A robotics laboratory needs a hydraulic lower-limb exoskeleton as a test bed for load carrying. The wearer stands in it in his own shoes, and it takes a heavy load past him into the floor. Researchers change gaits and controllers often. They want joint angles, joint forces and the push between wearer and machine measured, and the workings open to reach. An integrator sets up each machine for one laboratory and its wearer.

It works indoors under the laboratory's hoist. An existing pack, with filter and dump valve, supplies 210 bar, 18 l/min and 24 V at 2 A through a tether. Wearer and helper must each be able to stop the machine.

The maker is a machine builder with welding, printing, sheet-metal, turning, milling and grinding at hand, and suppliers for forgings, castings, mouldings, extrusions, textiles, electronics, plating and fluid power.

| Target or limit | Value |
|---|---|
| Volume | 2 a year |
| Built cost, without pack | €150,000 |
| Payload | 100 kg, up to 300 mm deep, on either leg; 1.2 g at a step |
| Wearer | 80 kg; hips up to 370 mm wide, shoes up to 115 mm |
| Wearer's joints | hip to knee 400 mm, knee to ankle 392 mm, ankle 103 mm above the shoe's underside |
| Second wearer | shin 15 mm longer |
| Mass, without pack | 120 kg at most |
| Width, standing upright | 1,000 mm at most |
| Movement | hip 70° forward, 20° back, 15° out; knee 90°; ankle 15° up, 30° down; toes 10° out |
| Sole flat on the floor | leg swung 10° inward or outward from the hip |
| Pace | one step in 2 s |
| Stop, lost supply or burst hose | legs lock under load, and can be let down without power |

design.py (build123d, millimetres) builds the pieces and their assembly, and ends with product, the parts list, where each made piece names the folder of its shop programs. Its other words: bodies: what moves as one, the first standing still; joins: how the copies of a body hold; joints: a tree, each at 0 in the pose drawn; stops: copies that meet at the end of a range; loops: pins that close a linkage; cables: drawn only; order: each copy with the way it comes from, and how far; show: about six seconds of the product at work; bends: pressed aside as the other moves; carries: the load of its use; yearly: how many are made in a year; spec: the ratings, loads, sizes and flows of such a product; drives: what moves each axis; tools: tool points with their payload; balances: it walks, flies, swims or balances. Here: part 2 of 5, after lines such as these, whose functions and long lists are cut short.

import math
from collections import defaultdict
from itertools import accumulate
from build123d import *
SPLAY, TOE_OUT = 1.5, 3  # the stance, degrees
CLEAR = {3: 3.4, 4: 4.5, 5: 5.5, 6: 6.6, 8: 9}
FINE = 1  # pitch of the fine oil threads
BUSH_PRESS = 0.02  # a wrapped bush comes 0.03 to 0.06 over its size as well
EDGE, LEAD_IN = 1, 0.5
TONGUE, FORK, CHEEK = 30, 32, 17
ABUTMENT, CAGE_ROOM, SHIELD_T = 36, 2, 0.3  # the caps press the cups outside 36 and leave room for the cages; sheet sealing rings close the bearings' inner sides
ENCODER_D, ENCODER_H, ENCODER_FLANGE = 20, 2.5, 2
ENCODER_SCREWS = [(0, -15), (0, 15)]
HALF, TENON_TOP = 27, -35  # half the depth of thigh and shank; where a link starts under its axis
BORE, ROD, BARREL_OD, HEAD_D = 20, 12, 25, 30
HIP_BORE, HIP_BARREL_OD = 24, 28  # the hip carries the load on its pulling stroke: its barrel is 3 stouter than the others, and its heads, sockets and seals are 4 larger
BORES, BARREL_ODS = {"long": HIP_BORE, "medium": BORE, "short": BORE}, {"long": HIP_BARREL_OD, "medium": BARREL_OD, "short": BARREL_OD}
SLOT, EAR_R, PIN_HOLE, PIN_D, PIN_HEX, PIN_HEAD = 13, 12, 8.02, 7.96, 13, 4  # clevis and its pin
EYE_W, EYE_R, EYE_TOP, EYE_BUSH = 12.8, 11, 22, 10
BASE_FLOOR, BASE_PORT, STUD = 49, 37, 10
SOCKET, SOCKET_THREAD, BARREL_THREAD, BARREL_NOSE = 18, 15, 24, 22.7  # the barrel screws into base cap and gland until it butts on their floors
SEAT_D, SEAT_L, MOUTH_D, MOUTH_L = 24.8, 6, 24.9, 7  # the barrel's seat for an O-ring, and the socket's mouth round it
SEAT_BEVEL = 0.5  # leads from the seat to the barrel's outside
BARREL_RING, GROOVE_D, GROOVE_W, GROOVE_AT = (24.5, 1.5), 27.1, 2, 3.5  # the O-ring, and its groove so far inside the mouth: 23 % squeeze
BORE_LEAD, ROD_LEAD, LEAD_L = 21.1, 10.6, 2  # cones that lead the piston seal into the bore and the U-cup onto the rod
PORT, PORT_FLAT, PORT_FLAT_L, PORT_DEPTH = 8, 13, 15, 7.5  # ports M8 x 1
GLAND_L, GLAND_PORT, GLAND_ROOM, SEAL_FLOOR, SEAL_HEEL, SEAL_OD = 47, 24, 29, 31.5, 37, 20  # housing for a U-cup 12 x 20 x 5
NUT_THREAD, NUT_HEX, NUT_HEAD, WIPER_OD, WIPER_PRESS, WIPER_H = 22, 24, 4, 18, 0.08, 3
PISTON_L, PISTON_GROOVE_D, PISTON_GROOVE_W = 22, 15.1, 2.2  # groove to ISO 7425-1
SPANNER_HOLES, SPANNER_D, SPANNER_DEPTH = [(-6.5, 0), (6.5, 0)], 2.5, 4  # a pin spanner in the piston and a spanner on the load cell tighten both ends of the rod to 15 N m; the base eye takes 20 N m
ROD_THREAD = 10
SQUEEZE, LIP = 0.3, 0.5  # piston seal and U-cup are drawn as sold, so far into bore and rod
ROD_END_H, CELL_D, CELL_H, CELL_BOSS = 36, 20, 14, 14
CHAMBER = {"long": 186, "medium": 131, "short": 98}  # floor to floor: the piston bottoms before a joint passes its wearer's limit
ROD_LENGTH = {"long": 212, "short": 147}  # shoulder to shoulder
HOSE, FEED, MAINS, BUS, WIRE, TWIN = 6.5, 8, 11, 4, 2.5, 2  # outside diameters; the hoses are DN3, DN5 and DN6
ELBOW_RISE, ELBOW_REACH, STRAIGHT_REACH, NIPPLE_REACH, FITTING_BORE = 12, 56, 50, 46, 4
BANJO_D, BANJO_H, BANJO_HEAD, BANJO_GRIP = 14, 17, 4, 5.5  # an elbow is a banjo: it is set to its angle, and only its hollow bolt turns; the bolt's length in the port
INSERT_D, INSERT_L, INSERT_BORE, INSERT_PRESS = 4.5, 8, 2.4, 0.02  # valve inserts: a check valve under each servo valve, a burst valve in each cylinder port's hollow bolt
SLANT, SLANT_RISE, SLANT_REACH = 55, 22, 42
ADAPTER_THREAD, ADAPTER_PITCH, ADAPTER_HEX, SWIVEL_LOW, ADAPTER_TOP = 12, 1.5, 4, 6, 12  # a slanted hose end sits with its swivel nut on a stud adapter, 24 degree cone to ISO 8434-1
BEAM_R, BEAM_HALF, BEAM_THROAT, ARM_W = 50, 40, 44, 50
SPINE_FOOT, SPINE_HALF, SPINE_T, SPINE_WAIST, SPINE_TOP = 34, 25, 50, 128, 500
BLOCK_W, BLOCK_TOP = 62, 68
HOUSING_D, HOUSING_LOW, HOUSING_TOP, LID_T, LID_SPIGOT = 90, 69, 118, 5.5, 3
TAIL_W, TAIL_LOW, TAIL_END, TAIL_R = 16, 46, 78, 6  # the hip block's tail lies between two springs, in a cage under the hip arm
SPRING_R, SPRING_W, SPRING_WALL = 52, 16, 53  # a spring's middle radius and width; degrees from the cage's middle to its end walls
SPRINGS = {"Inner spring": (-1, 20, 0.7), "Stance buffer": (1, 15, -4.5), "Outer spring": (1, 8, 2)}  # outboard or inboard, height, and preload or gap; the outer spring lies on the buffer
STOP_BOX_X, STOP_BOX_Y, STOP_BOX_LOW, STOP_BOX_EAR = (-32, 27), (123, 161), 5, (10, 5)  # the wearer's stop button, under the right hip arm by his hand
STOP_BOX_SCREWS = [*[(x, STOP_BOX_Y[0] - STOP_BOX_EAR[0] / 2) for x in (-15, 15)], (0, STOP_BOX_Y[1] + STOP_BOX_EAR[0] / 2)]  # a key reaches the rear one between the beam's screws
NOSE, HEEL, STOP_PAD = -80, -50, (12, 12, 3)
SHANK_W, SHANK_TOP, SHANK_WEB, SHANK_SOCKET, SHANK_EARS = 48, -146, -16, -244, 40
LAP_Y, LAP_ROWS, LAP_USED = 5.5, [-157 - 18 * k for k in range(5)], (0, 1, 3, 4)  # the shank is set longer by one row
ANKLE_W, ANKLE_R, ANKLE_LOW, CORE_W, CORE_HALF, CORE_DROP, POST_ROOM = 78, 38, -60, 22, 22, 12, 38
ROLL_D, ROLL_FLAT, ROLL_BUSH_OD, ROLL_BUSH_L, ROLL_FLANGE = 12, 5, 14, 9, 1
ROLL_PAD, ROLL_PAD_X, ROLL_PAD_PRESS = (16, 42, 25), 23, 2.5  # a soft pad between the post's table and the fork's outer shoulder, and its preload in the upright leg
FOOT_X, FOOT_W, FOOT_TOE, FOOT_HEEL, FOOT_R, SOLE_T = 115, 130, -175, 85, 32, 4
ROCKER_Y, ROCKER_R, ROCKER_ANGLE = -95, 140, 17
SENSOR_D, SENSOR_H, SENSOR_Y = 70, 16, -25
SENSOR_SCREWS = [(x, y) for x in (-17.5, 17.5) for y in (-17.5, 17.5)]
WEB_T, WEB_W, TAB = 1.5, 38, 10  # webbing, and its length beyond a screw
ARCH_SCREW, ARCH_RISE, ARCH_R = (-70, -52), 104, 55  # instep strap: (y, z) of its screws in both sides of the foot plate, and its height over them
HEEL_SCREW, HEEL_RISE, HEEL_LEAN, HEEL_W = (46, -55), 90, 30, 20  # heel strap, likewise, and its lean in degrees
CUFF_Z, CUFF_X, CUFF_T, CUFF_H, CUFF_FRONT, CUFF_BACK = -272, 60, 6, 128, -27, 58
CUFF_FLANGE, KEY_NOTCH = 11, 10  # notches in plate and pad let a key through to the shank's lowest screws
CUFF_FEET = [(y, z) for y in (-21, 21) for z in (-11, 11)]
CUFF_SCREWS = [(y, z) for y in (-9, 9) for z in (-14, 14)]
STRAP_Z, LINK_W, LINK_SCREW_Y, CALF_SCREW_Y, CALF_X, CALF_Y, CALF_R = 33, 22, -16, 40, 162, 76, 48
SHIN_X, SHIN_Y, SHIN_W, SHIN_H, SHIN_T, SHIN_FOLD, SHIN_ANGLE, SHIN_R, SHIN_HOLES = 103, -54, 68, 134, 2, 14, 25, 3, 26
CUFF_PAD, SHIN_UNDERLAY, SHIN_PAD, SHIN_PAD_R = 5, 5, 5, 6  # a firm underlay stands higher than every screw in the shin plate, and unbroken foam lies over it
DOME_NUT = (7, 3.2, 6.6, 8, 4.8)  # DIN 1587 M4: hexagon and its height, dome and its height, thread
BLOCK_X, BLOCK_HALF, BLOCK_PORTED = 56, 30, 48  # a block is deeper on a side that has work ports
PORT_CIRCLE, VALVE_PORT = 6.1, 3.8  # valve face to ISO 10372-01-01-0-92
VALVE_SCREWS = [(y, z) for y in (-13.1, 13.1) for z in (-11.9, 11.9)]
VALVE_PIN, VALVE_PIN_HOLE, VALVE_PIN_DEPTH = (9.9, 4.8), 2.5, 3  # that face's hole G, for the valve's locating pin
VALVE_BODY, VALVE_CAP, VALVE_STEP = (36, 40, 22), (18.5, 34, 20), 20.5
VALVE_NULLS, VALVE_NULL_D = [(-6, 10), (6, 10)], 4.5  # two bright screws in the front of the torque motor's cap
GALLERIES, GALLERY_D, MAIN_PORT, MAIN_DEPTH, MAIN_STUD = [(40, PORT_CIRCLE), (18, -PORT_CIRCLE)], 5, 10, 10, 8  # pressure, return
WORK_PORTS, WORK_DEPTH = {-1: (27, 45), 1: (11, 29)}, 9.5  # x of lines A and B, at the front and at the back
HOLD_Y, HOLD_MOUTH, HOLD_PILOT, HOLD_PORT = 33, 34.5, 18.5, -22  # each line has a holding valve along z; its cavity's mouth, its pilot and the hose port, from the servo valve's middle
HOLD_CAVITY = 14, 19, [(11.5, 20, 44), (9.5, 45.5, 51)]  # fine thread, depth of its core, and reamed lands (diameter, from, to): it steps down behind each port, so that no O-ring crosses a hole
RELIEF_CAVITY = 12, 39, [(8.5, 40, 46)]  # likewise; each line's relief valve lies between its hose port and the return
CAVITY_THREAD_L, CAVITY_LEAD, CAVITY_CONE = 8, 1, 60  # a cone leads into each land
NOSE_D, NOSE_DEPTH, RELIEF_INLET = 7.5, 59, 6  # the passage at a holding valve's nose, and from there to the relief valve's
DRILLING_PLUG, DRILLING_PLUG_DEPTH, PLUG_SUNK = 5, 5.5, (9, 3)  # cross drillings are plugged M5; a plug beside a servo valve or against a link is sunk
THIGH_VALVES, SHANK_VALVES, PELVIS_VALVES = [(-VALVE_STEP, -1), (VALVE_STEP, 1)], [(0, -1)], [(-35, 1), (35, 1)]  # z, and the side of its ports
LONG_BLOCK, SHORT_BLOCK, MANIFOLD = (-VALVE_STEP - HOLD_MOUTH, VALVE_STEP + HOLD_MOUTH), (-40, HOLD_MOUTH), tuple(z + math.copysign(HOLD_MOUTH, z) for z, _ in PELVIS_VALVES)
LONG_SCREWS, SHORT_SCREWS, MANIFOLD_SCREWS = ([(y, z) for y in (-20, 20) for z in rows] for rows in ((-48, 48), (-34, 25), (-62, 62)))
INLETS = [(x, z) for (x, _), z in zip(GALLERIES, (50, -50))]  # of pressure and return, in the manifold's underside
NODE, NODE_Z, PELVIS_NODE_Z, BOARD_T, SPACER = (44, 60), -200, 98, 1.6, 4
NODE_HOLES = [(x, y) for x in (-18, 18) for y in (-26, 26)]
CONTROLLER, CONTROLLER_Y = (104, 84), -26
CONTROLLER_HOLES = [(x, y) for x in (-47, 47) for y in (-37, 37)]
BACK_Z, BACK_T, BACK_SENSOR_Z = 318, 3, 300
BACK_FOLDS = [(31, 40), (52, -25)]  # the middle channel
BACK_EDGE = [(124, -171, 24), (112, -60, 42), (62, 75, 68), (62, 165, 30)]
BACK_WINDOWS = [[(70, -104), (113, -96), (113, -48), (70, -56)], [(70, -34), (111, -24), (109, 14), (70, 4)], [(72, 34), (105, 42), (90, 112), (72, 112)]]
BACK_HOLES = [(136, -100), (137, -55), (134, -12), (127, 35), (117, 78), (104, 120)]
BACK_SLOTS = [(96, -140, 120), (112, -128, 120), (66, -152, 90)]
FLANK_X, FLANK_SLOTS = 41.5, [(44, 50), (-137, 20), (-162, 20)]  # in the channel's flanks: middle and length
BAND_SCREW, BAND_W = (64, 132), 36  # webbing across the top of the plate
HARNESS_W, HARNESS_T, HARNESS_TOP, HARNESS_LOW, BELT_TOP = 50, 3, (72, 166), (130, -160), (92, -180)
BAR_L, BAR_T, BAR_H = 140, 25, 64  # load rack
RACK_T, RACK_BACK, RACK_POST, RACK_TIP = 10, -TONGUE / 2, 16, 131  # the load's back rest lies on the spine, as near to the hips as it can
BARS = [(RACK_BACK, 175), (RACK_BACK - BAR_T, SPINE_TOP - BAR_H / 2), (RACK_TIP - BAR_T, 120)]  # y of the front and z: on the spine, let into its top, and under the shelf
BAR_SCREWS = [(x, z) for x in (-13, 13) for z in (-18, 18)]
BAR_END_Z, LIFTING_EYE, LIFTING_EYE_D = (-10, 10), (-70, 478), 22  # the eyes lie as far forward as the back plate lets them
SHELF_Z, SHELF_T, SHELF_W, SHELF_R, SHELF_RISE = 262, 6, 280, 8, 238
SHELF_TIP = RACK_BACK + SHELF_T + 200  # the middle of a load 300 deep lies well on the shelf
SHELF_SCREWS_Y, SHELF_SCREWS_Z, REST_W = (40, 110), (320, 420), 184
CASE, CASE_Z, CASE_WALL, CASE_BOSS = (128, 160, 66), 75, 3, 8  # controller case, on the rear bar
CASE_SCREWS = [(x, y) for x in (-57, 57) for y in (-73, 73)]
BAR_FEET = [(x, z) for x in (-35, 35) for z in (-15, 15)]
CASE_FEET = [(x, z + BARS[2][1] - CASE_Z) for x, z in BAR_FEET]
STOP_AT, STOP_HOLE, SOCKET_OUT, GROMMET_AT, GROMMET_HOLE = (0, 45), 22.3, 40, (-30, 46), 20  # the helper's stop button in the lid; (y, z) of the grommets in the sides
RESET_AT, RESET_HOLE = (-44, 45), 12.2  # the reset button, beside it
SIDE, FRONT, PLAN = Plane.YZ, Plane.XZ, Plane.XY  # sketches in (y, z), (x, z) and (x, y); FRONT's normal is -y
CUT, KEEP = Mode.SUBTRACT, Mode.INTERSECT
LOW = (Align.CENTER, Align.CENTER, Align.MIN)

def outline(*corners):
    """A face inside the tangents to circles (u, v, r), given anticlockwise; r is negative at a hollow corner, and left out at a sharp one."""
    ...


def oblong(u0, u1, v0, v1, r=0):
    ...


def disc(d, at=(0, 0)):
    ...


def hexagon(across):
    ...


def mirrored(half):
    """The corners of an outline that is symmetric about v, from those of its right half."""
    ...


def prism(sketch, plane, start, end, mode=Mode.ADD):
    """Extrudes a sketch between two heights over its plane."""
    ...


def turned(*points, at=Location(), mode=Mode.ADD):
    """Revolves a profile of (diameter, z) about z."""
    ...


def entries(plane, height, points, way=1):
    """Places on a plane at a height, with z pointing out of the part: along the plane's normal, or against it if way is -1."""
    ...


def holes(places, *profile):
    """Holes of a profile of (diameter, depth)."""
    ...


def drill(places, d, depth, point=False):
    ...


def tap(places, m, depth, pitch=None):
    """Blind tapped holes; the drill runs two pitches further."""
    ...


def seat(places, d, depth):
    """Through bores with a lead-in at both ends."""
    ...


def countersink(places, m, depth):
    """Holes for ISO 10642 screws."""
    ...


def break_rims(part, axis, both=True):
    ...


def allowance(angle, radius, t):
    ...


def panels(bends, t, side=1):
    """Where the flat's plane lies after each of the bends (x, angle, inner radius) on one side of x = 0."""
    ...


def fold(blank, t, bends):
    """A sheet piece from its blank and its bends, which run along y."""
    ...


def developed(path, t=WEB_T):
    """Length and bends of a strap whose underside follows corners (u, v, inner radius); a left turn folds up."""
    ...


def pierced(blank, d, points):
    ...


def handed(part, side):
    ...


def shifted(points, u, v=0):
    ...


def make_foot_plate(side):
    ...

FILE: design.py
def make_foot_plate_left():
    return make_foot_plate(1)


def make_foot_plate_right():
    return make_foot_plate(-1)


# ======== Sheet pieces: each flat gives its blank, thickness and bends
def flat_sole():
    """x runs toward the toe, from the ankle."""
    zone = allowance(ROCKER_ANGLE, ROCKER_R, SOLE_T)
    slope = math.radians(ROCKER_ANGLE)
    toe = -ROCKER_Y + zone + (ROCKER_Y - FOOT_TOE - ROCKER_R * math.sin(slope)) / math.cos(slope)
    return oblong(1 - FOOT_HEEL, round(toe - 2), 1 - FOOT_W / 2, FOOT_W / 2 - 1, FOOT_R), SOLE_T, [(zone / 2 - ROCKER_Y, ROCKER_ANGLE, ROCKER_R)]


def flat_roll_pad():
    return oblong(-ROLL_PAD[0] / 2, ROLL_PAD[0] / 2, -ROLL_PAD[1] / 2, ROLL_PAD[1] / 2, 2), ROLL_PAD[2], []


SPRING_HEEL = SPRING_WALL - math.degrees(math.asin(SPRING_W / 2 / SPRING_R))  # centre of a spring's far end, from the cage's middle


def spring_arc(piece):
    """Degrees between the centres of a spring's round ends; at rest the springs turn the toes out."""
    side, _, press = SPRINGS[piece]
    return SPRING_HEEL + side * TOE_OUT - math.degrees(math.asin(((TAIL_W + SPRING_W) / 2 - press) / SPRING_R))


def flat_spring(piece):
    with BuildSketch() as blank:
        with BuildLine():
            arc = CenterArc((0, 0), SPRING_R, 90 - spring_arc(piece) / 2, spring_arc(piece))
        SlotArc(arc, SPRING_W)
    return blank.face(), SPRINGS[piece][1], []


def flat_outer_spring():
    return flat_spring("Outer spring")


def flat_inner_spring():
    return flat_spring("Inner spring")


def flat_stance_buffer():
    return flat_spring("Stance buffer")


def flat_knee_stop():
    return oblong(-STOP_PAD[0] / 2, STOP_PAD[0] / 2, -STOP_PAD[1] / 2, STOP_PAD[1] / 2, 1), STOP_PAD[2], []


def cuff_blank(front):
    """x runs backward; notched at both ends, so that it serves both legs."""
    lowest = LAP_ROWS[-1] - CUFF_Z
    notches = [outline((LAP_Y, way * lowest, KEY_NOTCH / 2), (LAP_Y, way * CUFF_H, KEY_NOTCH / 2)) for way in (-1, 1)]
    return oblong(front, CUFF_BACK, -CUFF_H / 2, CUFF_H / 2, 12).cut(*notches).face()


def flat_cuff_plate():
    """The holes are drilled afterwards."""
    return cuff_blank(CUFF_FRONT), CUFF_T, []


CUFF_STRAP_HOLES = [(y, z) for y in (LINK_SCREW_Y, CALF_SCREW_Y) for z in (-STRAP_Z, STRAP_Z)]


def make_cuff_plate():
    with BuildPart() as plate:
        prism(flat_cuff_plate()[0], PLAN, 0, CUFF_T)
        countersink(entries(PLAN, CUFF_T, CUFF_SCREWS), 4, CUFF_T)
        drill(entries(PLAN, CUFF_T, CUFF_STRAP_HOLES), 4, CUFF_T)  # M4
    return plate.part


def flat_cuff_pad():
    return cuff_blank(CUFF_FRONT + 4), CUFF_PAD, []


SHIN_BENDS = [(side * SHIN_FOLD, SHIN_ANGLE, SHIN_R) for side in (-1, 1)]
SHIN_SCREWS = [(x, y) for x in (-SHIN_HOLES, SHIN_HOLES) for y in (-STRAP_Z, 0, STRAP_Z)]


def flat_shin_plate():
    blank = pierced(oblong(-SHIN_W / 2, SHIN_W / 2, -SHIN_H / 2, SHIN_H / 2, 16), CLEAR[4], [*SHIN_SCREWS, (0, -STRAP_Z)])
    return pierced(blank, 3, [(-SHIN_HOLES, -50), (-SHIN_HOLES, 50)]), SHIN_T, SHIN_BENDS


def shin_lining(under, t):
    """Blank and bends of a layer that lies so far inside the shin plate, and how much nearer the middle a spot of the plate's facets lies in its flat."""
    tangent, radius = math.tan(math.radians(SHIN_ANGLE / 2)), SHIN_PAD_R + SHIN_UNDERLAY + SHIN_PAD - under - t
    plate, zone = allowance(SHIN_ANGLE, SHIN_R, SHIN_T), allowance(SHIN_ANGLE, radius, t)
    setback = (radius + t + under - SHIN_R) * tangent
    blank = oblong(-SHIN_W / 2 - 2, SHIN_W / 2 + 2, -SHIN_H / 2 - 4, SHIN_H / 2 + 4, 19)
    return blank, [(side * (SHIN_FOLD - plate / 2 - setback + zone / 2), SHIN_ANGLE, radius) for side in (-1, 1)], plate + 2 * setback - zone


def flat_shin_underlay():
    """Notched for the links and pierced for the nuts."""
    blank, bends, less = shin_lining(0, SHIN_UNDERLAY)
    blank = blank.cut(*[oblong(-50, 5 - SHIN_FOLD, y - LINK_W / 2 - 1, y + LINK_W / 2 + 1, 1) for y in (-STRAP_Z, STRAP_Z)]).face()
    return pierced(blank, 10, [(x - math.copysign(less, x), y) for x, y in SHIN_SCREWS if x > 0 or not y]), SHIN_UNDERLAY, bends


def flat_shin_pad():
    blank, bends, _ = shin_lining(SHIN_UNDERLAY, SHIN_PAD)
    return blank, SHIN_PAD, bends


SHIN_PLACE = Plane((SHIN_X, SHIN_Y, 0), (1, 0, 0), (0, 1, 0)).location  # of the shin plate in the cuff


def on_facet(x, depth, to=None):
    """(x, y) in the cuff of a spot x of the shin plate's flat, or of where that facet's line reaches x = to."""
    facet = Plane(SHIN_PLACE * panels(SHIN_BENDS, SHIN_T, math.copysign(1, x))[1] * Pos(x, 0, depth))
    spot = facet.origin + facet.x_dir * (0 if to is None else (to - facet.origin.X) / facet.x_dir.X)
    return spot.X, spot.Y


LINK_PATH = [on_facet(TAB - 1 - SHIN_HOLES, SHIN_T + WEB_T), (*on_facet(-SHIN_HOLES, SHIN_T + WEB_T, CUFF_X), 4), (CUFF_X, LINK_SCREW_Y + TAB)]
# Each strap is of hook tape, and its flap of loop tape lies over it; they are opened to step in
CALF_PATH = [(CUFF_X + 24, CALF_Y), (CALF_X, CALF_Y, CALF_R), (*on_facet(SHIN_HOLES, 0, CALF_X), 22), on_facet(SHIN_HOLES - TAB, 0)]
CALF_FLAP_PATH = [(CUFF_X, CALF_SCREW_Y - TAB), (CUFF_X, CALF_Y + WEB_T, 16), (CALF_X + WEB_T, CALF_Y + WEB_T, CALF_R + WEB_T), (CALF_X + WEB_T, 0)]
# Over the shoe: from the middle of the foot plate toward the other foot, and up from the screws
ARCH_PATH = [(4 + ARCH_R - FOOT_W / 2, ARCH_RISE), (FOOT_W / 2, ARCH_RISE, ARCH_R), (FOOT_W / 2, -TAB)]
ARCH_FLAP_PATH = [(-FOOT_W / 2, -TAB), (-FOOT_W / 2, ARCH_RISE + WEB_T, ARCH_R), (FOOT_W / 2 + WEB_T, ARCH_RISE + WEB_T, ARCH_R + WEB_T), (FOOT_W / 2 + WEB_T, 30)]
HEEL_PATH = [(-FOOT_W / 2, -TAB), (-FOOT_W / 2, HEEL_RISE, ARCH_R), (FOOT_W / 2, HEEL_RISE, ARCH_R), (FOOT_W / 2, -TAB)]


def flat_tape(path, *screws, width=WEB_W):
    """screws: from the tape's start, or from its end if negative."""
    length, bends = developed(path)
    return pierced(oblong(0, length, -width / 2, width / 2, 4), CLEAR[4], [(at % length, 0) for at in screws]), WEB_T, bends


def flat_calf_strap():
    length, bends = developed(CALF_PATH)
    blank = outline((4, WEB_W / 2 - 4, 4), (4, 4 - WEB_W / 2, 4), (length - 24, -WEB_W / 2), (length - TAB, 0, TAB), (length - 24, WEB_W / 2))
    return pierced(blank, CLEAR[4], [(length - TAB, 0)]), WEB_T, bends


def flat_calf_flap():
    return flat_tape(CALF_FLAP_PATH, TAB)


def flat_instep_strap():
    return flat_tape(ARCH_PATH, -TAB)


def flat_instep_flap():
    return flat_tape(ARCH_FLAP_PATH, TAB)


def flat_heel_strap():
    return flat_tape(HEEL_PATH, TAB, -TAB, width=HEEL_W)


def flat_shin_link():
    length, bends = developed(LINK_PATH)
    return pierced(oblong(0, length, -LINK_W / 2, LINK_W / 2, 2), CLEAR[4], [(TAB - 1, 0), (length - TAB, 0)]), WEB_T, bends


BACK_BENDS = [(side * x, angle, BACK_T) for x, angle in BACK_FOLDS for side in (-1, 1)]


def flat_back_plate():
    with BuildSketch() as blank:
        add(outline(*mirrored(BACK_EDGE)))
        for side in (-1, 1):
            for window in BACK_WINDOWS:
                add(outline(*[(side * x, y, 3) for x, y in window][::side]), mode=CUT)
            with Locations(*[(side * x, y) for x, y in BACK_HOLES]):
                Circle(4, mode=CUT)
            with Locations(*[(side * x, y) for x, y in (HARNESS_TOP, HARNESS_LOW, BELT_TOP, BAND_SCREW)]):
                Circle(CLEAR[5] / 2, mode=CUT)
            for x, y, angle in BACK_SLOTS:
                with Locations((side * x, y)):
                    SlotOverall(52, 5, rotation=side * angle, mode=CUT)
            for y, length in FLANK_SLOTS:
                with Locations((side * FLANK_X, y)):
                    SlotOverall(length, 4, rotation=90, mode=CUT)
        with Locations(*shifted(SENSOR_SCREWS, 0, BACK_SENSOR_Z - BACK_Z)):
            Circle(CLEAR[6] / 2, mode=CUT)
        with Locations((0, 174), (0, 40)):
            Circle(4.5, mode=CUT)
        with Locations((0, -178)):
            SlotOverall(40, 6, mode=CUT)
    return blank.face(), BACK_T, BACK_BENDS


BAND_KNEE, BAND_END = ((panels(BACK_BENDS, BACK_T)[-1] * Pos(BAND_SCREW[0] + u, 0, BACK_T)).position for u in (-9, TAB))


def flat_harness_band():
    """Lies taut from wing to wing, over the channel."""
    knee, end = BAND_KNEE, BAND_END
    length, bends = developed([(-end.X, end.Z), (-knee.X, knee.Z, 3), (knee.X, knee.Z, 3), (end.X, end.Z)])
    blank = pierced(oblong(-length / 2, length / 2, -BAND_W / 2, BAND_W / 2, 4), CLEAR[5], [(side * (length / 2 - TAB), 0) for side in (-1, 1)])
    return blank, WEB_T, [(at - length / 2, *bend) for at, *bend in bends]


def flat_load_shelf():
    """x runs from the shelf's tip to the top of the load's back rest."""
    length, bends = developed([(0, 0), (SHELF_TIP - RACK_BACK, 0, SHELF_R), (SHELF_TIP - RACK_BACK, SHELF_RISE)], SHELF_T)
    rows = [SHELF_TIP - y for y in SHELF_SCREWS_Y] + [length - SHELF_RISE + z - SHELF_Z for z in SHELF_SCREWS_Z]
    edge = [(20, 20 - SHELF_W / 2, 20), (length - SHELF_RISE + 40, 40 - SHELF_W / 2, 40), (length - 10, 10 - REST_W / 2, 10)]
    blank = pierced(outline(*edge, *[(x, -y, r) for x, y, r in reversed(edge)]), CLEAR[6], [(x, side * (BAR_L + RACK_T) / 2) for x in rows for side in (-1, 1)])
    lashing = [oblong(x - 27, x + 27, side * y, side * (y + 8), 3) for x, y in ((60, SHELF_W / 2 - 20), (length - 145, REST_W / 2 + 4)) for side in (-1, 1)]
    return blank.cut(*lashing).face(), SHELF_T, bends


def flat_rack_side():
    """x runs backward and y up, as in the pelvis; the holes are drilled afterwards. The upright is narrow where the abduction cylinder passes."""
    (_, low), (upper, high), (rear, under) = ((y, z - BAR_H / 2) for y, z in BARS)
    front = RACK_BACK - RACK_POST
    blank = outline((front + 10, low + 4, 10), (rear - 30, low - 26, -20), (rear + 5, under + 5, 5), (RACK_TIP - 5, under + 5, 5), (RACK_TIP - 3, SHELF_Z - 3, 3), (RACK_BACK + 6, SHELF_Z + 6, -6), (RACK_BACK - 3, SPINE_TOP - 3, 3),
                    (*LIFTING_EYE, SPINE_TOP - LIFTING_EYE[1]), (front - 30, high - 40, -30))
    window = oblong(RACK_BACK + BAR_T + 2, RACK_BACK + BAR_T + BLOCK_X + 8, low + 13, SHELF_Z - 16, 5)  # for the manifold's hoses and holding valves
    return blank.cut(window, disc(LIFTING_EYE_D, LIFTING_EYE)).face(), RACK_T, []


RACK_SCREWS = [(y + BAR_T / 2, z + dz) for y, z in BARS for dz in BAR_END_Z]


def make_rack_side():
    with BuildPart() as side:
        prism(flat_rack_side()[0], PLAN, 0, RACK_T)
        drill(entries(PLAN, RACK_T, RACK_SCREWS), CLEAR[8], RACK_T)
        tap(entries(FRONT, -SHELF_Z, [(y, RACK_T / 2) for y in SHELF_SCREWS_Y], -1), 6, 9)
        tap(entries(SIDE, RACK_BACK, [(z, RACK_T / 2) for z in SHELF_SCREWS_Z]), 6, 9)
    return side.part


def make_sole():
    return fold(*flat_sole())


def make_roll_pad():
    return fold(*flat_roll_pad())


def make_outer_spring():
    return fold(*flat_outer_spring())


def make_inner_spring():
    return fold(*flat_inner_spring())


def make_stance_buffer():
    return fold(*flat_stance_buffer())


def make_knee_stop():
    return fold(*flat_knee_stop())


def make_cuff_pad():
    return fold(*flat_cuff_pad())


def make_shin_plate():
    return fold(*flat_shin_plate())


def make_shin_underlay():
    return fold(*flat_shin_underlay())


def make_shin_pad():
    return fold(*flat_shin_pad())


def make_calf_strap():
    return fold(*flat_calf_strap())


def make_calf_flap():
    return fold(*flat_calf_flap())


def make_shin_link():
    return fold(*flat_shin_link())


def make_instep_strap():
    return fold(*flat_instep_strap())


def make_instep_flap():
    return fold(*flat_instep_flap())


def make_heel_strap():
    return fold(*flat_heel_strap())


def make_harness_band():
    return fold(*flat_harness_band())


def make_back_plate():
    return fold(*flat_back_plate())


def make_load_shelf():
    return fold(*flat_load_shelf())


# ======== Rack and controller
def make_rack_bar():
    """Its front lies at y = 0. One bar serves three places: the lower one carries the manifold, the rear one the controller."""
    with BuildPart() as bar:
        prism(oblong(-BAR_L / 2, BAR_L / 2, -BAR_H / 2, BAR_H / 2), FRONT, -BAR_T, 0)
        holes(entries(FRONT, -BAR_T, BAR_SCREWS, -1), (14, 0), (14, 10), (CLEAR[8], 10), (CLEAR[8], BAR_T))
        for side in (-1, 1):
            tap(entries(SIDE, side * BAR_L / 2, [(BAR_T / 2, z) for z in BAR_END_Z], side), 8, 17)
        tap(entries(FRONT, -BAR_T, [(z, y) for y, z in MANIFOLD_SCREWS], -1), 5, 13)
        tap(entries(FRONT, -BAR_T, BAR_FEET, -1), 4, 11)
    return bar.part


def make_controller_case():
    """Its floor lies on the rear bar; y is up."""
    (w, h, depth), wall = CASE, CASE_WALL
    with BuildPart() as case:
        prism(oblong(-w / 2, w / 2, -h / 2, h / 2, 7), PLAN, 0, depth)
        prism(oblong(wall - w / 2, w / 2 - wall, wall - h / 2, h / 2 - wall, 4), PLAN, wall, depth, CUT)
        with Locations(*[(x, y, wall) for x, y in CASE_SCREWS]):
            Cylinder(5, depth - wall, align=LOW)
        posts = shifted(CONTROLLER_HOLES, 0, CONTROLLER_Y)
        with Locations(*[(x, y, wall) for x, y in posts]):
            Cylinder(3.5, CASE_BOSS, align=LOW)
        drill(entries(PLAN, depth, CASE_SCREWS), 2.3, 10)
        drill(entries(PLAN, wall + CASE_BOSS, posts), 2.3, CASE_BOSS + 1)
        drill(entries(PLAN, wall, CASE_FEET), CLEAR[4], wall)
        drill(entries(FRONT, h / 2, [(0, SOCKET_OUT)]), 16.2, wall)  # panel hole of the M12 socket
        for side in (-1, 1):
            drill(entries(SIDE, side * w / 2, [GROMMET_AT], side), GROMMET_HOLE, wall)
    return case.part


def flat_controller_lid():
    with BuildSketch() as blank:
        add(pierced(oblong(-CASE[0] / 2, CASE[0] / 2, -CASE[1] / 2, CASE[1] / 2, 7), CLEAR[3], CASE_SCREWS))
        with Locations(STOP_AT):
            Circle(STOP_HOLE / 2, mode=CUT)
        with Locations(RESET_AT):
            Circle(RESET_HOLE / 2, mode=CUT)
        with Locations((0, CONTROLLER_Y)), GridLocations(12, 44, 7, 2):  # vents
            SlotOverall(36, 3, rotation=90, mode=CUT)
    return blank.face(), CASE_WALL, []


def make_controller_lid():
    return fold(*flat_controller_lid())


STOP_BOX_BUTTON = entries(SIDE, STOP_BOX_X[0], [(sum(STOP_BOX_Y) / 2, (STOP_BOX_LOW + CASE_WALL + HOUSING_LOW) / 2)], -1)[0]
STOP_BOX_GROMMET = entries(PLAN, STOP_BOX_LOW, [(10, sum(STOP_BOX_Y) / 2)], -1)[0]


def make_stop_box():
    """The hip arm closes it from above."""
    (outer, inner), (front, back), (ear, thick), wall = STOP_BOX_X, STOP_BOX_Y, STOP_BOX_EAR, CASE_WALL
    with BuildPart() as box:
        prism(oblong(outer, inner, front, back, 2), PLAN, STOP_BOX_LOW, HOUSING_LOW)
        prism(oblong(-ARM_W / 2, ARM_W / 2, front - ear, back + ear, 5), PLAN, HOUSING_LOW - thick, HOUSING_LOW)
        prism(oblong(outer + wall, inner - wall, front + wall, back - wall), PLAN, STOP_BOX_LOW + wall, HOUSING_LOW - wall, CUT)
        prism(oblong(wall - inner, inner - wall, front + wall, back - wall), PLAN, HOUSING_LOW - wall, HOUSING_LOW, CUT)
        drill([STOP_BOX_BUTTON], STOP_HOLE, wall)
        drill([STOP_BOX_GROMMET], GROMMET_HOLE, wall)
        drill(entries(PLAN, HOUSING_LOW, STOP_BOX_SCREWS), CLEAR[4], thick)
    return box.part


def make_board(size, mounting):
    with BuildPart() as board:
        prism(pierced(oblong(-size[0] / 2, size[0] / 2, -size[1] / 2, size[1] / 2), 3.2, mounting), PLAN, 0, BOARD_T)
    return board.part


def make_joint_board():
    return make_board(NODE, NODE_HOLES)


def make_controller_board():
    return make_board(CONTROLLER, CONTROLLER_HOLES)


# ======== Valve blocks
def work_lines(valves):
    """Lines A and B of each valve, as (x, side, z at the servo valve, z of the cavity's mouth, z of the hose port). A holding valve goes in from the nearer end."""
    return [(x, side, z + dz, z + math.copysign(1, z) * HOLD_MOUTH, z + math.copysign(1, z) * HOLD_PORT) for z, side in valves for x, dz in zip(WORK_PORTS[side], (PORT_CIRCLE, -PORT_CIRCLE))]


def on_side(way, x, z):
    return entries(FRONT, -way * BLOCK_PORTED, [(x, z)], -way)[0]


def cavities(valves, side=1):
    return [entries(PLAN, mouth, [(side * x, way * HOLD_Y)], math.copysign(1, mouth))[0] for x, way, _, mouth, _ in work_lines(valves)]


def in_line(valves):
    """Whether the block's sides leave room for each relief valve in line with its holding valve."""
    return len(set(dict(valves).values())) > 1


def relief_cavities(valves, side=1):
    """From the end opposite the holding valve, or else from the side opposite the hose port."""
    if in_line(valves):
        return [entries(PLAN, -mouth, [(side * x, way * HOLD_Y)], -math.copysign(1, mouth))[0] for x, way, _, mouth, _ in work_lines(valves)]
    return [entries(FRONT, way * BLOCK_HALF, [(side * x, port)], way)[0] for x, way, _, _, port in work_lines(valves)]

def cross_drillings(valves, side=1):
    """(place, depth, sunk): each line from the servo valve to its cavity; the pilot from the pressure gallery, and on through both cavities; the relief valves' way to the return."""
    found, ((pressure_x, pressure_y), (_, return_y)) = [(on_side(way, side * x, z), BLOCK_PORTED, 0) for x, way, z, _, _ in work_lines(valves)], GALLERIES
    for z, way in valves:
        pilot, port = (z + math.copysign(1, z) * at for at in (HOLD_PILOT, HOLD_PORT))
        face, depth = (0, WORK_PORTS[way][1]) if way < 0 else (BLOCK_X, BLOCK_X - WORK_PORTS[way][0])
        across = lambda y, z, sunk=0: (entries(SIDE, side * (face - way * sunk), [(y, z)], side * way)[0], depth - sunk, sunk)
        found += [(on_side(way, side * pressure_x, pilot), BLOCK_PORTED - way * pressure_y, 0), across(way * HOLD_Y, pilot)]
        if in_line(valves):  # into the other servo valve's return
            found += [(on_side(way, side * x, -z), BLOCK_PORTED - way * return_y, 0) for x in WORK_PORTS[way]]
        else:
            found.append(across(return_y, port, PLUG_SUNK[1]))
    return found


def cavity(places, thread, core, lands):
    drill(places, thread, CAVITY_THREAD_L)
    drill(places, thread - FINE, core, point=True)
    for d, start, end in lands:
        mouth = d + 2 * CAVITY_LEAD * math.tan(math.radians(CAVITY_CONE / 2))
        holes(places, (mouth, 0), (mouth, start - CAVITY_LEAD), (d, start), (d, end))
        drill(places, d - 0.2, end + 0.6, point=True)


def make_valve_block(ends, mounting, valves, side=1, inlets=()):
    (low, top), through, (pressure, back_flow) = ends, len(valves) > 1, GALLERIES
    front, back = (way * (BLOCK_PORTED if way in dict(valves).values() else BLOCK_HALF) for way in (-1, 1))
    with BuildPart() as block:
        prism(oblong(front, back, low, top, 3), SIDE, 0, BLOCK_X)
        break_rims(block, Axis.X)
        face = lambda points: entries(SIDE, BLOCK_X, points)
        drill(face(mounting), CLEAR[5], BLOCK_X)
        for gallery, end in zip(GALLERIES, (0, HOLD_PORT)):
            drill(entries(PLAN, top, [gallery]), GALLERY_D, top - low if through else top - end + 3, point=not through)
        for height, way in ((top, 1), (low, -1))[:1 + through]:
            tap(entries(PLAN, height, GALLERIES, way), MAIN_PORT, MAIN_DEPTH, FINE)
        for z, way in valves:
            tap(face(shifted(VALVE_SCREWS, 0, z)), 4, 9.5)
            drill(face([(VALVE_PIN[0], z + side * VALVE_PIN[1])]), VALVE_PIN_HOLE, VALVE_PIN_DEPTH, point=True)  # the valve is not mirrored with the block
            for x, y in (pressure, (min(back_flow[0], *WORK_PORTS[-way]), back_flow[1]) if in_line(valves) else back_flow):
                drill(face([(y, z)]), VALVE_PORT, BLOCK_X - x, point=True)
            drill(face([(pressure[1], z)]), INSERT_D - INSERT_PRESS, INSERT_L)  # reamed for the check valve
            drill(face([(pressure[1], z)]), INSERT_D - 0.2, INSERT_L + 0.6, point=True)
        cavity(cavities(valves), *HOLD_CAVITY)
        cavity(relief_cavities(valves), *RELIEF_CAVITY)
        drill(cavities(valves), NOSE_D, NOSE_DEPTH, point=True)
        drill(relief_cavities(valves), RELIEF_INLET, top - low - NOSE_DEPTH + 2 if in_line(valves) else BLOCK_HALF + HOLD_Y - 1, point=True)
        for x, way, z, _, port in work_lines(valves):
            drill(face([(0, z)]), VALVE_PORT, BLOCK_X - x + 1, point=True)
            drill([on_side(way, x, port)], VALVE_PORT, BLOCK_PORTED - HOLD_Y, point=True)
            tap([on_side(way, x, port)], PORT, WORK_DEPTH, FINE)
        for at, depth, sunk in cross_drillings(valves):
            drill([at], VALVE_PORT, depth, point=True)
            tap([at], DRILLING_PLUG, DRILLING_PLUG_DEPTH)
            if sunk:
                drill([at * Pos(0, 0, sunk)], *PLUG_SUNK)
        for at, (_, y) in zip(entries(FRONT, BLOCK_HALF, inlets), GALLERIES):
            drill([at], GALLERY_D, BLOCK_HALF + y, point=True)
            tap([at], MAIN_PORT, MAIN_DEPTH, FINE)
        if not through:
            tap(entries(PLAN, low, shifted(NODE_HOLES, BLOCK_X / 2), -1), 3, 8)
    return handed(block.part, side)


def make_thigh_block_left():
    return make_valve_block(LONG_BLOCK, LONG_SCREWS, THIGH_VALVES)


def make_thigh_block_right():
    return make_valve_block(LONG_BLOCK, LONG_SCREWS, THIGH_VALVES, -1)


def make_shank_block_left():
    return make_valve_block(SHORT_BLOCK, SHORT_SCREWS, SHANK_VALVES)


def make_shank_block_right():
    return make_valve_block(SHORT_BLOCK, SHORT_SCREWS, SHANK_VALVES, -1)


def make_manifold():
    return make_valve_block(MANIFOLD, MANIFOLD_SCREWS, PELVIS_VALVES, inlets=INLETS)


# ======== Cylinders
RELIEF = 2  # length of a thread's run-out groove
ROD_NECK, STUD_NECK, NECK_R = 6.2, 6.6, 0.5  # that groove on the rod and on the base cap's stud, which every step pulls, and the radius of its corners


def round_necks(part, d):
    """Rounds both corners of the run-out grooves of a diameter."""
    necks = part.faces().filter_by(GeomType.CYLINDER).filter_by(lambda face: math.isclose(face.radius, d / 2))
    fillet(necks.edges().filter_by(GeomType.CIRCLE), NECK_R)


def make_base_eye():
    with BuildPart() as eye:
        prism(outline((0, 0, EYE_R), (EYE_R, EYE_TOP), (-EYE_R, EYE_TOP)), SIDE, -EYE_W / 2, EYE_W / 2)
        seat(entries(SIDE, EYE_W / 2, [(0, 0)]), EYE_BUSH - BUSH_PRESS, EYE_W)
        tap(entries(PLAN, EYE_TOP, [(0, 0)]), 8, STUD + 1.5, FINE)
    return eye.part


def widened(profile, bore):
    """The corners (diameter, z) of a profile round the barrel, for a cylinder of that bore."""
    return [(d + bore - BORE, z) for d, z in profile]


def port_flat(bore):
    return PORT_FLAT + (bore - BORE) / 2


def barrel_socket(place, bore):
    groove = [(MOUTH_D, GROOVE_AT - GROOVE_W / 2), (GROOVE_D, GROOVE_AT - GROOVE_W / 2), (GROOVE_D, GROOVE_AT + GROOVE_W / 2), (MOUTH_D, GROOVE_AT + GROOVE_W / 2)]
    holes([place], *widened([(MOUTH_D + 2 * LEAD_IN, 0), (MOUTH_D, LEAD_IN), *groove, (MOUTH_D, MOUTH_L), (BARREL_THREAD, MOUTH_L), (BARREL_THREAD, SOCKET_THREAD), (BARREL_THREAD - FINE, SOCKET_THREAD),
                             (BARREL_NOSE + 0.06, SOCKET_THREAD + 1), (BARREL_NOSE + 0.06, SOCKET)], bore))


def make_base_cap(bore=BORE):
    """Three ports, so that one cap serves every place: one takes the elbow, two are plugged."""
    with BuildPart() as cap:
        top, tip, flat = BASE_FLOOR + SOCKET, EYE_TOP - STUD, port_flat(bore)
        head = widened([(HEAD_D - 2, EYE_TOP), (HEAD_D, EYE_TOP + 1), (HEAD_D, top - 1), (HEAD_D - 2, top)], bore)
        turned((0, tip), (6.6, tip), (8, tip + 0.7), (8, EYE_TOP - RELIEF), (STUD_NECK, EYE_TOP - RELIEF), (STUD_NECK, EYE_TOP), *head, (0, top))
        round_necks(cap, STUD_NECK)
        barrel_socket(Pos(0, 0, top), bore)
        drill([Pos(0, 0, BASE_FLOOR)], 10, BASE_FLOOR - BASE_PORT + 5, point=True)
        for turn in (0, -90, 180):
            port = Plane(Rot(0, 0, turn) * SIDE.location)
            prism(oblong(-10, 10, BASE_PORT - PORT_FLAT_L / 2, BASE_PORT + PORT_FLAT_L / 2), port, flat, HEAD_D, CUT)
            holes(entries(port, flat, [(0, BASE_PORT)]), (PORT, 0), (PORT, PORT_DEPTH), (PORT - FINE, PORT_DEPTH), (PORT - FINE, flat))
    return cap.part


def make_hip_base_cap():
    return make_base_cap(HIP_BORE)


def make_barrel(size):
    """z = 0 is the base cap's floor; behind each thread lies the seat for an O-ring."""
    length, nose, step = CHAMBER[size], BARREL_NOSE, SOCKET - SEAT_L
    end = [(BORE, LEAD_L), (BORE_LEAD, 0), (nose, 0), (nose, 3.3), (BARREL_THREAD, 4), (BARREL_THREAD, step - RELIEF), (nose, step - RELIEF), (nose, step), (BARREL_THREAD, step), (SEAT_D, step + 1), (SEAT_D, SOCKET + 1 - SEAT_BEVEL)]
    end = [*widened(end, BORES[size]), (BARREL_ODS[size], SOCKET + 1)]
    with BuildPart() as barrel:
        turned(*end, *[(d, length - z) for d, z in reversed(end)])
    return barrel.part


def make_long_barrel():
    return make_barrel("long")


def make_medium_barrel():
    return make_barrel("medium")


def make_short_barrel():
    return make_barrel("short")


def make_gland(bore=BORE):
    with BuildPart() as gland:
        turned((0, 0), *widened([(HEAD_D - 2, 0), (HEAD_D, 1), (HEAD_D, GLAND_L - 1), (HEAD_D - 2, GLAND_L)], bore), (0, GLAND_L))
        barrel_socket(Rot(180, 0, 0), bore)
        core, flat = NUT_THREAD - FINE, port_flat(bore)
        turned((0, 0), (ROD + 2, 0), (ROD + 2, GLAND_ROOM), (ROD + 0.3, GLAND_ROOM), (ROD + 0.3, SEAL_FLOOR), (SEAL_OD, SEAL_FLOOR), (SEAL_OD, SEAL_HEEL), (core, SEAL_HEEL), (core, SEAL_HEEL + 2), (NUT_THREAD, SEAL_HEEL + 2),
               (NUT_THREAD, GLAND_L), (0, GLAND_L), mode=CUT)
        prism(oblong(-10, 10, GLAND_PORT - PORT_FLAT_L / 2, GLAND_PORT + PORT_FLAT_L / 2), SIDE, flat, HEAD_D, CUT)
        drill(entries(SIDE, flat, [(0, GLAND_PORT)]), PORT, flat)  # M8 x 1
    return gland.part


def make_hip_gland():
    return make_gland(HIP_BORE)


def make_gland_nut():
    """Guides the rod, backs the U-cup and holds the wiper; z = 0 is the gland's end."""
    with BuildPart() as nut:
        nose, reach = NUT_THREAD - 1.3, SEAL_HEEL - GLAND_L
        prism(hexagon(NUT_HEX), PLAN, 0, NUT_HEAD)
        turned((0, reach), (nose, reach), (nose, reach + 3.5), (NUT_THREAD, reach + 4.2), (NUT_THREAD, -RELIEF), (nose, -RELIEF), (nose, 0), (0, 0))
        holes([Pos(0, 0, NUT_HEAD)], (WIPER_OD - WIPER_PRESS, 0), (WIPER_OD - WIPER_PRESS, WIPER_H), (ROD + 0.03, WIPER_H), (ROD + 0.03, NUT_HEAD - reach))
    return nut.part


def make_piston(bore=BORE):
    with BuildPart() as piston:
        d, a, b = BORE - 0.06, (PISTON_GROOVE_W - PISTON_L) / 2, (-PISTON_GROOVE_W - PISTON_L) / 2
        rim = widened([(d - 1, 0), (d, -LEAD_IN), (d, a), (PISTON_GROOVE_D, a), (PISTON_GROOVE_D, b), (d, b), (d, LEAD_IN - PISTON_L), (d - 1, -PISTON_L)], bore)
        turned((0, 0), *rim, (0, -PISTON_L))
        tap([Location()], 8, ROD_THREAD + 2)
        drill(entries(PLAN, -PISTON_L, SPANNER_HOLES, -1), SPANNER_D, SPANNER_DEPTH, point=True)
    return piston.part


def make_hip_piston():
    return make_piston(HIP_BORE)


def make_rod(size):
    """z = 0 is the piston's shoulder; M8 at both ends."""
    length, d = ROD_LENGTH[size], ROD - 0.05
    end = [(0, -ROD_THREAD), (6.2, -ROD_THREAD), (8, 0.9 - ROD_THREAD), (8, -RELIEF), (ROD_NECK, -RELIEF), (ROD_NECK, 0), (ROD_LEAD, 0), (d, LEAD_L)]
    with BuildPart() as rod:
        turned(*end, *[(size, length - z) for size, z in reversed(end)])
        round_necks(rod, ROD_NECK)
    return rod.part


def make_long_rod():
    return make_rod("long")


def make_short_rod():
    return make_rod("short")


def make_clevis_pin(grip):
    """A fitted bolt with a thread M6; z = 0 is under the head."""
    with BuildPart() as pin:
        shoulder, tip = 1 - grip, -grip - 9
        prism(hexagon(PIN_HEX), PLAN, 0, PIN_HEAD)
        turned((0, 0), (PIN_D, 0), (PIN_D, shoulder + LEAD_IN), (PIN_D - 1, shoulder), (4.6, shoulder), (4.6, shoulder - 1.6), (6, shoulder - 1.6), (6, tip + 0.7), (4.6, tip), (0, tip))
    return pin.part


def make_clevis_pin_32():
    return make_clevis_pin(FORK)


def make_clevis_pin_40():
    return make_clevis_pin(SHANK_EARS)


def make_clevis_pin_62():
    return make_clevis_pin(BLOCK_W)


def make_clevis_pin_78():
    return make_clevis_pin(ANKLE_W)


# ======== Bought parts
def make_screw(standard, m, length):
    with BuildPart() as screw:
        lead = min(0.12 * m, 0.6)
        shank = [(0, -length), (m - 2 * lead, -length), (m, lead - length)]
        if standard == "ISO4762":
            head, top, key = {3: 5.5, 4: 7, 5: 8.5, 6: 10, 8: 13}[m], m, {3: 2.5, 4: 3, 5: 4, 6: 5, 8: 6}[m]
            turned(*shank, (m, 0), (head, 0), (head, 0.9 * m), (0.9 * head, m), (0, m))
        elif standard == "ISO7380":
            head, top, key = {4: 7.6, 5: 9.5, 6: 10.5, 8: 14}[m], 0.55 * m, {4: 2.5, 5: 3, 6: 4, 8: 5}[m]
            turned(*shank, (m, 0), (head, 0), (head, 0.15 * top), (0.9 * head, 0.4 * top), (0.72 * head, 0.75 * top), (0.5 * head, top), (0, top))
        elif standard == "ISO10642":
            top, key = 0, {4: 2.5, 6: 4}[m]
            turned(*shank, (m, -0.62 * m), (2.24 * m, 0), (0, 0))
        elif standard == "ISO4026":
            top, key = 0, m / 2
            turned(*shank, (m, 0), (0, 0))
        else:  # tapping screw
            top, key = 2.4, 2
            turned(*shank, (m, 0), (5.6, 0), (5.6, 1.4), (4, top), (0, top))
        prism(hexagon(key), PLAN, top - 0.45 * m, top, CUT)
    return screw.part


def make_nut(m, across, height, collar=0):
    with BuildPart() as nut:
        prism(hexagon(across), PLAN, 0, height)
        if collar:
            turned((0, height), (across - 0.6, height), (across - 2, height + collar), (0, height + collar))
        drill([Pos(0, 0, height + collar)], m, height + collar)
    return nut.part


def make_dome_nut():
    across, height, dome, top, depth = DOME_NUT
    with BuildPart() as nut:
        prism(hexagon(across), PLAN, 0, height)
        prism(disc(dome), PLAN, height, top)
        fillet(nut.edges().group_by(Axis.Z)[-1], dome / 2 - 0.2)
        drill([Rot(180, 0, 0)], 4, depth)
    return nut.part


def make_ring(bore, outside, height):
    with BuildPart() as ring:
        turned((bore, 0), (outside, 0), (outside, height), (bore, height))
    return ring.part


def make_plain_pin(d, length, lead):
    with BuildPart() as pin:
        turned((0, 0), (d - 2 * lead, 0), (d, lead), (d, length - lead), (d - 2 * lead, length), (0, length))
    return pin.part


def make_o_ring(bore, cord):
    with BuildPart() as ring:
        Torus((bore + cord) / 2, cord / 2)
    return ring.part


def make_taper_cup(outside, width):
    """z = 0 is its back."""
    with BuildPart() as cup:
        turned((outside - 9.5, 0), (outside - 1, 0), (outside, 0.5), (outside, width), (outside - 2.9, width))
    return cup.part


def make_taper_cone(bore, outside, width, height, corner):
    """Inner ring and rollers, for a cup of that outside and width."""
    with BuildPart() as cone:
        turned((bore, 0), (bore + 6, 0), (bore + 6, 1), (outside - 9.05, 1), (outside - 3.05, width), (outside - 5, height - 1.5), (bore + 11, height - 1.5), (bore + 11, height), (bore + 2 * corner, height), (bore, height - corner))
    return cone.part


def make_sealing_ring(bore, outside, stand):
    """Clamped behind a cone at z = 0; its rim beds in on the face of the cup, which stands so far back."""
    with BuildPart() as ring:
        rim, knee, t = outside - 0.8, outside - 4.2, SHIELD_T
        turned((bore, 0), (knee, 0), (knee + 2 * t, t), (rim, stand - 1), (rim, stand + t - 0.05), (rim - 2 * t, stand + t - 0.05), (rim - 2 * t, stand - 0.9), (knee - 0.2, t), (bore, t))
    return ring.part


def make_encoder():
    with BuildPart() as encoder:
        prism(outline((*ENCODER_SCREWS[0], 4), (0, 0, 12), (*ENCODER_SCREWS[1], 4), (0, 0, 12)), PLAN, 0, ENCODER_FLANGE)
        turned((0, -ENCODER_H), (ENCODER_D, -ENCODER_H), (ENCODER_D, 3), (ENCODER_D - 2, 4), (0, 4))
        drill(entries(PLAN, ENCODER_FLANGE, ENCODER_SCREWS), CLEAR[3], ENCODER_FLANGE)
    return encoder.part


def make_roll_bush():
    with BuildPart() as bush:
        turned((ROLL_D, 0), (20, 0), (20, ROLL_FLANGE), (ROLL_BUSH_OD, ROLL_FLANGE), (ROLL_BUSH_OD, ROLL_BUSH_L), (ROLL_D, ROLL_BUSH_L))
    return bush.part


def make_rod_seal():
    """The heel lies on z = 0, the lips open toward the oil."""
    with BuildPart() as seal:
        turned((ROD + 0.4, 0), (SEAL_OD - 0.4, 0), (SEAL_OD, 4), (SEAL_OD, 5), (SEAL_OD - 2, 5), (ROD + 4, 2.5), (ROD + 2, 5), (ROD, 5), (ROD - 2 * LIP, 4.6), (ROD - 2 * LIP, 4))
    return seal.part


def make_wiper():
    with BuildPart() as wiper:
        turned((ROD + 1, 0), (WIPER_OD, 0), (WIPER_OD, WIPER_H), (ROD + 3, WIPER_H), (ROD + 1, WIPER_H + 1), (ROD - 0.05, WIPER_H + 1), (ROD - 0.05, WIPER_H))
    return wiper.part


def make_load_cell():
    """z = 0 is the rod's shoulder."""
    with BuildPart() as cell:
        top = CELL_BOSS + CELL_H
        prism(hexagon(12), PLAN, 0, CELL_BOSS)
        turned((0, CELL_BOSS), (CELL_D - 2, CELL_BOSS), (CELL_D, CELL_BOSS + 1), (CELL_D, top - 1), (CELL_D - 2, top), (8, top), (8, top + 12), (0, top + 12))
        drill([Rot(180, 0, 0)], 8, ROD_THREAD + 2)
    return cell.part


def make_plug(thread, length, head, key):
    with BuildPart() as plug:
        turned((0, -length), (thread, -length), (thread, 0), (head, 0), (head, 2), (head - 1, 2.5), (0, 2.5))
        prism(hexagon(key), PLAN, -1.5, 2.5, CUT)
    return plug.part


def cartridge(thread, lands, neck, lengths):
    """Thread, necks and lands of a screw-in valve, under z = 0; its lands carry O-rings, simplified. Returns the height of its nose."""
    profile = [(thread, 0), (thread, 1 - CAVITY_THREAD_L), (neck, 1 - CAVITY_THREAD_L)]
    for (d, start, _), length in zip(lands, lengths):
        profile += [(neck, -start - 0.5), (d - 0.06, -start - 0.5), (d - 0.06, -start - length), (neck, -start - length)]
    nose = profile[-1][1]
    turned((0, 0), *profile[:-1], (0, nose))
    return nose


def make_holding_valve():
    """Three ports: the pilot behind the thread, the servo valve's line round the sleeve, the cylinder's at the nose."""
    thread, _, lands = HOLD_CAVITY
    with BuildPart() as valve:
        nose = cartridge(thread, lands, 8, (5, 5))
        turned((0, 0), (thread + 3, 0), (thread + 3, 4), (thread + 2, 5), (0, 5))
        prism(hexagon(6), PLAN, 0.5, 5, CUT)
        drill([Pos(0, 0, nose) * Rot(180, 0, 0)], FITTING_BORE, -nose - HOLD_MOUTH + 4)
        drill(entries(SIDE, thread / 2, [(0, -HOLD_MOUTH)]), VALVE_PORT, thread)
    return valve.part


def make_relief_valve():
    """The cylinder's line at the nose, the return round the neck; the lowering button lies flush in a guard."""
    thread, core, lands = RELIEF_CAVITY
    with BuildPart() as valve:
        nose = cartridge(thread, lands, 7.5, (5.5,))
        turned((0, 0), (thread + 3, 0), (thread + 3, 1.5), (thread, 1.5), (thread, 11), (10, 11), (10, 8), (9, 8), (9, 10.5), (0, 10.5))
        prism(hexagon(13), PLAN, 1.5, 7)
        drill([Pos(0, 0, nose) * Rot(180, 0, 0)], FITTING_BORE - 1, -nose - core + 6)
        drill(entries(SIDE, thread / 2, [(0, 3 - core)]), FITTING_BORE - 1.5, thread)
    return valve.part


FERRULE = {HOSE: 10, FEED: 12, MAINS: 14}


def hose_end(at, reach, hose, nut=True):
    """Swivel nut and crimped ferrule along z of a place."""
    size = FERRULE[hose] + 3
    if nut:
        prism(hexagon(size), Plane(at), reach - 44, reach - 32)
    prism(hexagon(size - 2), Plane(at), reach - 28, reach - 21)
    turned((0, 0), (size - 4, 0), (size - 4, reach - 21), (size - 3, reach - 20), (size - 3, reach - 1), (size - 4, reach), (0, reach), at=at)


ELBOW_OUT = Pos(0, 0, ELBOW_RISE) * Rot(0, 90, 0)
SLANT_OUT = Pos(0, 0, SLANT_RISE) * Rot(0, SLANT, 0)


def make_elbow(guarded=False):
    """A banjo and the hollow bolt that turns in it, drawn as one; z = 0 is the port's face; guarded: with the seat of a burst valve."""
    with BuildPart() as fitting:
        top = BANJO_H + BANJO_HEAD
        turned((0, -BANJO_GRIP), (PORT, -BANJO_GRIP), (PORT, 0), (BANJO_D, 0), (BANJO_D, BANJO_H), (BANJO_D - 1, BANJO_H), (BANJO_D - 1, top - 0.5), (BANJO_D - 2, top), (0, top))
        prism(hexagon(5), PLAN, BANJO_H + 0.5, top, CUT)
        hose_end(ELBOW_OUT, ELBOW_REACH, HOSE)
        drill([Pos(0, 0, -BANJO_GRIP) * Rot(180, 0, 0)], FITTING_BORE, BANJO_GRIP + ELBOW_RISE + 2)
        drill([ELBOW_OUT * Pos(0, 0, ELBOW_REACH)], FITTING_BORE - 1, ELBOW_REACH)
        if guarded:
            drill([Pos(0, 0, -BANJO_GRIP) * Rot(180, 0, 0)], INSERT_D, INSERT_L)
    return fitting.part


def make_straight_fitting(hose):
    with BuildPart() as fitting:
        turned((0, -MAIN_STUD), (MAIN_PORT, -MAIN_STUD), (MAIN_PORT, 0), (0, 0))
        prism(hexagon(14), PLAN, 0, 4)
        hose_end(Location(), STRAIGHT_REACH, hose)
        drill([Pos(0, 0, STRAIGHT_REACH)], FITTING_BORE, STRAIGHT_REACH + MAIN_STUD)
    return fitting.part


def make_port_fitting():
    with BuildPart() as fitting:
        turned((0, -MAIN_STUD), (PORT, -MAIN_STUD), (PORT, 0), (12, 0), (12, 1), (0, 1))
        hose_end(Location(), NIPPLE_REACH, HOSE)
        drill([Pos(0, 0, NIPPLE_REACH)], FITTING_BORE - 1, NIPPLE_REACH + MAIN_STUD)
    return fitting.part


def make_stud_adapter():
    with BuildPart() as adapter:
        turned((0, -MAIN_STUD), (MAIN_PORT, -MAIN_STUD), (MAIN_PORT, 0), (ADAPTER_THREAD, 0), (ADAPTER_THREAD, ADAPTER_TOP), (0, ADAPTER_TOP))
        prism(hexagon(14), PLAN, 0, ADAPTER_HEX)
        drill([Pos(0, 0, ADAPTER_TOP)], FITTING_BORE + 1, ADAPTER_TOP + MAIN_STUD)
    return adapter.part


def make_slant_fitting():
    """z = 0 is the port's face."""
    with BuildPart() as fitting:
        prism(hexagon(15), PLAN, SWIVEL_LOW, ADAPTER_TOP + 2)
        turned((0, ADAPTER_TOP), (13.4, ADAPTER_TOP), (13.4, SLANT_RISE + 5.6), (8, SLANT_RISE + 8), (0, SLANT_RISE + 8))
        hose_end(SLANT_OUT, SLANT_REACH, MAINS, nut=False)
        holes([Pos(0, 0, SWIVEL_LOW) * Rot(180, 0, 0)], (ADAPTER_THREAD, 0), (ADAPTER_THREAD, ADAPTER_TOP - SWIVEL_LOW), (FITTING_BORE + 1, ADAPTER_TOP - SWIVEL_LOW), (FITTING_BORE + 1, SLANT_RISE + 2 - SWIVEL_LOW))
        drill([SLANT_OUT * Pos(0, 0, SLANT_REACH)], FITTING_BORE, SLANT_REACH)
    return fitting.part


VALVE_PORTS = [(-PORT_CIRCLE, 0), (PORT_CIRCLE, 0), (0, -PORT_CIRCLE), (0, PORT_CIRCLE)]
VALVE_SEAL = 0.8  # depth of the O-rings' recesses


def null_screws(base, mode=Mode.ADD):
    """The torque motor's core on the spool stage, at a height, and its two screws through the cap."""
    prism(oblong(-4, 4, -10, 10), PLAN, base, base + VALVE_CAP[2] - 6, mode)
    for y, z in VALVE_NULLS:
        prism(disc(VALVE_NULL_D, (y, base + z)), SIDE, -VALVE_CAP[0] / 2 - 0.5, 0, mode)


def make_valve_body():
    """Spool stage; the spool runs along y."""
    w, length, height = VALVE_BODY
    with BuildPart() as body:
        prism(oblong(-w / 2, w / 2, -length / 2, length / 2, 3), PLAN, 0, height)
        for side in (-1, 1):  # nozzle and filter plugs
            drill(entries(SIDE, side * w / 2, [(0, height - 6), (-6, 7), (6, 7)], side), 5, 1)
        drill(entries(PLAN, height, VALVE_SCREWS), CLEAR[4], height)
        holes(entries(PLAN, 0, VALVE_PORTS, -1), (6.5, 0), (6.5, VALVE_SEAL), (VALVE_PORT, VALVE_SEAL), (VALVE_PORT, 5))
        prism(disc(VALVE_PIN_HOLE - 1, VALVE_PIN), PLAN, 1 - VALVE_PIN_DEPTH, 0)
        null_screws(height)
    return body.part


def make_valve_motor():
    w, length, height = VALVE_CAP
    with BuildPart() as motor:
        prism(oblong(-w / 2, w / 2, -length / 2, length / 2, 6), PLAN, 0, height)
        fillet(motor.edges().group_by(Axis.Z)[-1], 2)
        null_screws(0, CUT)
    return motor.part


def make_force_sensor():
    with BuildPart() as sensor:
        turned((0, 0), (SENSOR_D, 0), (SENSOR_D, SENSOR_H - 2), (SENSOR_D - 6, SENSOR_H - 2), (SENSOR_D - 6, SENSOR_H), (0, SENSOR_H))
        drill(entries(PLAN, SENSOR_H, SENSOR_SCREWS), 6, SENSOR_H)
    return sensor.part


CUFF_SENSOR_H = CUFF_X - SHANK_W / 2


def make_cuff_sensor_flange():
    with BuildPart() as flange:
        prism(oblong(-HALF, HALF, -22, 22, 3), PLAN, 0, CUFF_FLANGE)
        drill(entries(PLAN, CUFF_FLANGE, CUFF_FEET), CLEAR[5], CUFF_FLANGE)
    return flange.part


def make_cuff_sensor():
    with BuildPart() as sensor:
        prism(oblong(-15, 15, -20, 20, 3), PLAN, CUFF_FLANGE, CUFF_SENSOR_H)
        drill(entries(PLAN, CUFF_SENSOR_H, CUFF_SCREWS), 4, 10)
    return sensor.part


TIE_T, TIE_W, CLIP_D, CLIP_T, CLIP_REACH = 1, 3.6, 5, 1.2, 11


def make_cable_tie(hose):
    """Drawn closed round a hose fitting's ferrule and a bus cable beside it, at +x."""
    r, cable = FERRULE[hose] / 2, (FERRULE[hose] + BUS) / 2
    with BuildPart() as tie:
        prism(outline((0, 0, r + TIE_T), (cable, 0, BUS / 2 + TIE_T)), PLAN, -TIE_W / 2, TIE_W / 2)
        prism(oblong(cable + BUS / 2 + 0.4, cable + BUS / 2 + 4.4, -3, 3, 0.5), PLAN, -3, 3)
        prism(outline((0, 0, r), (cable, 0, BUS / 2)), PLAN, -3, 3, CUT)
    return tie.part
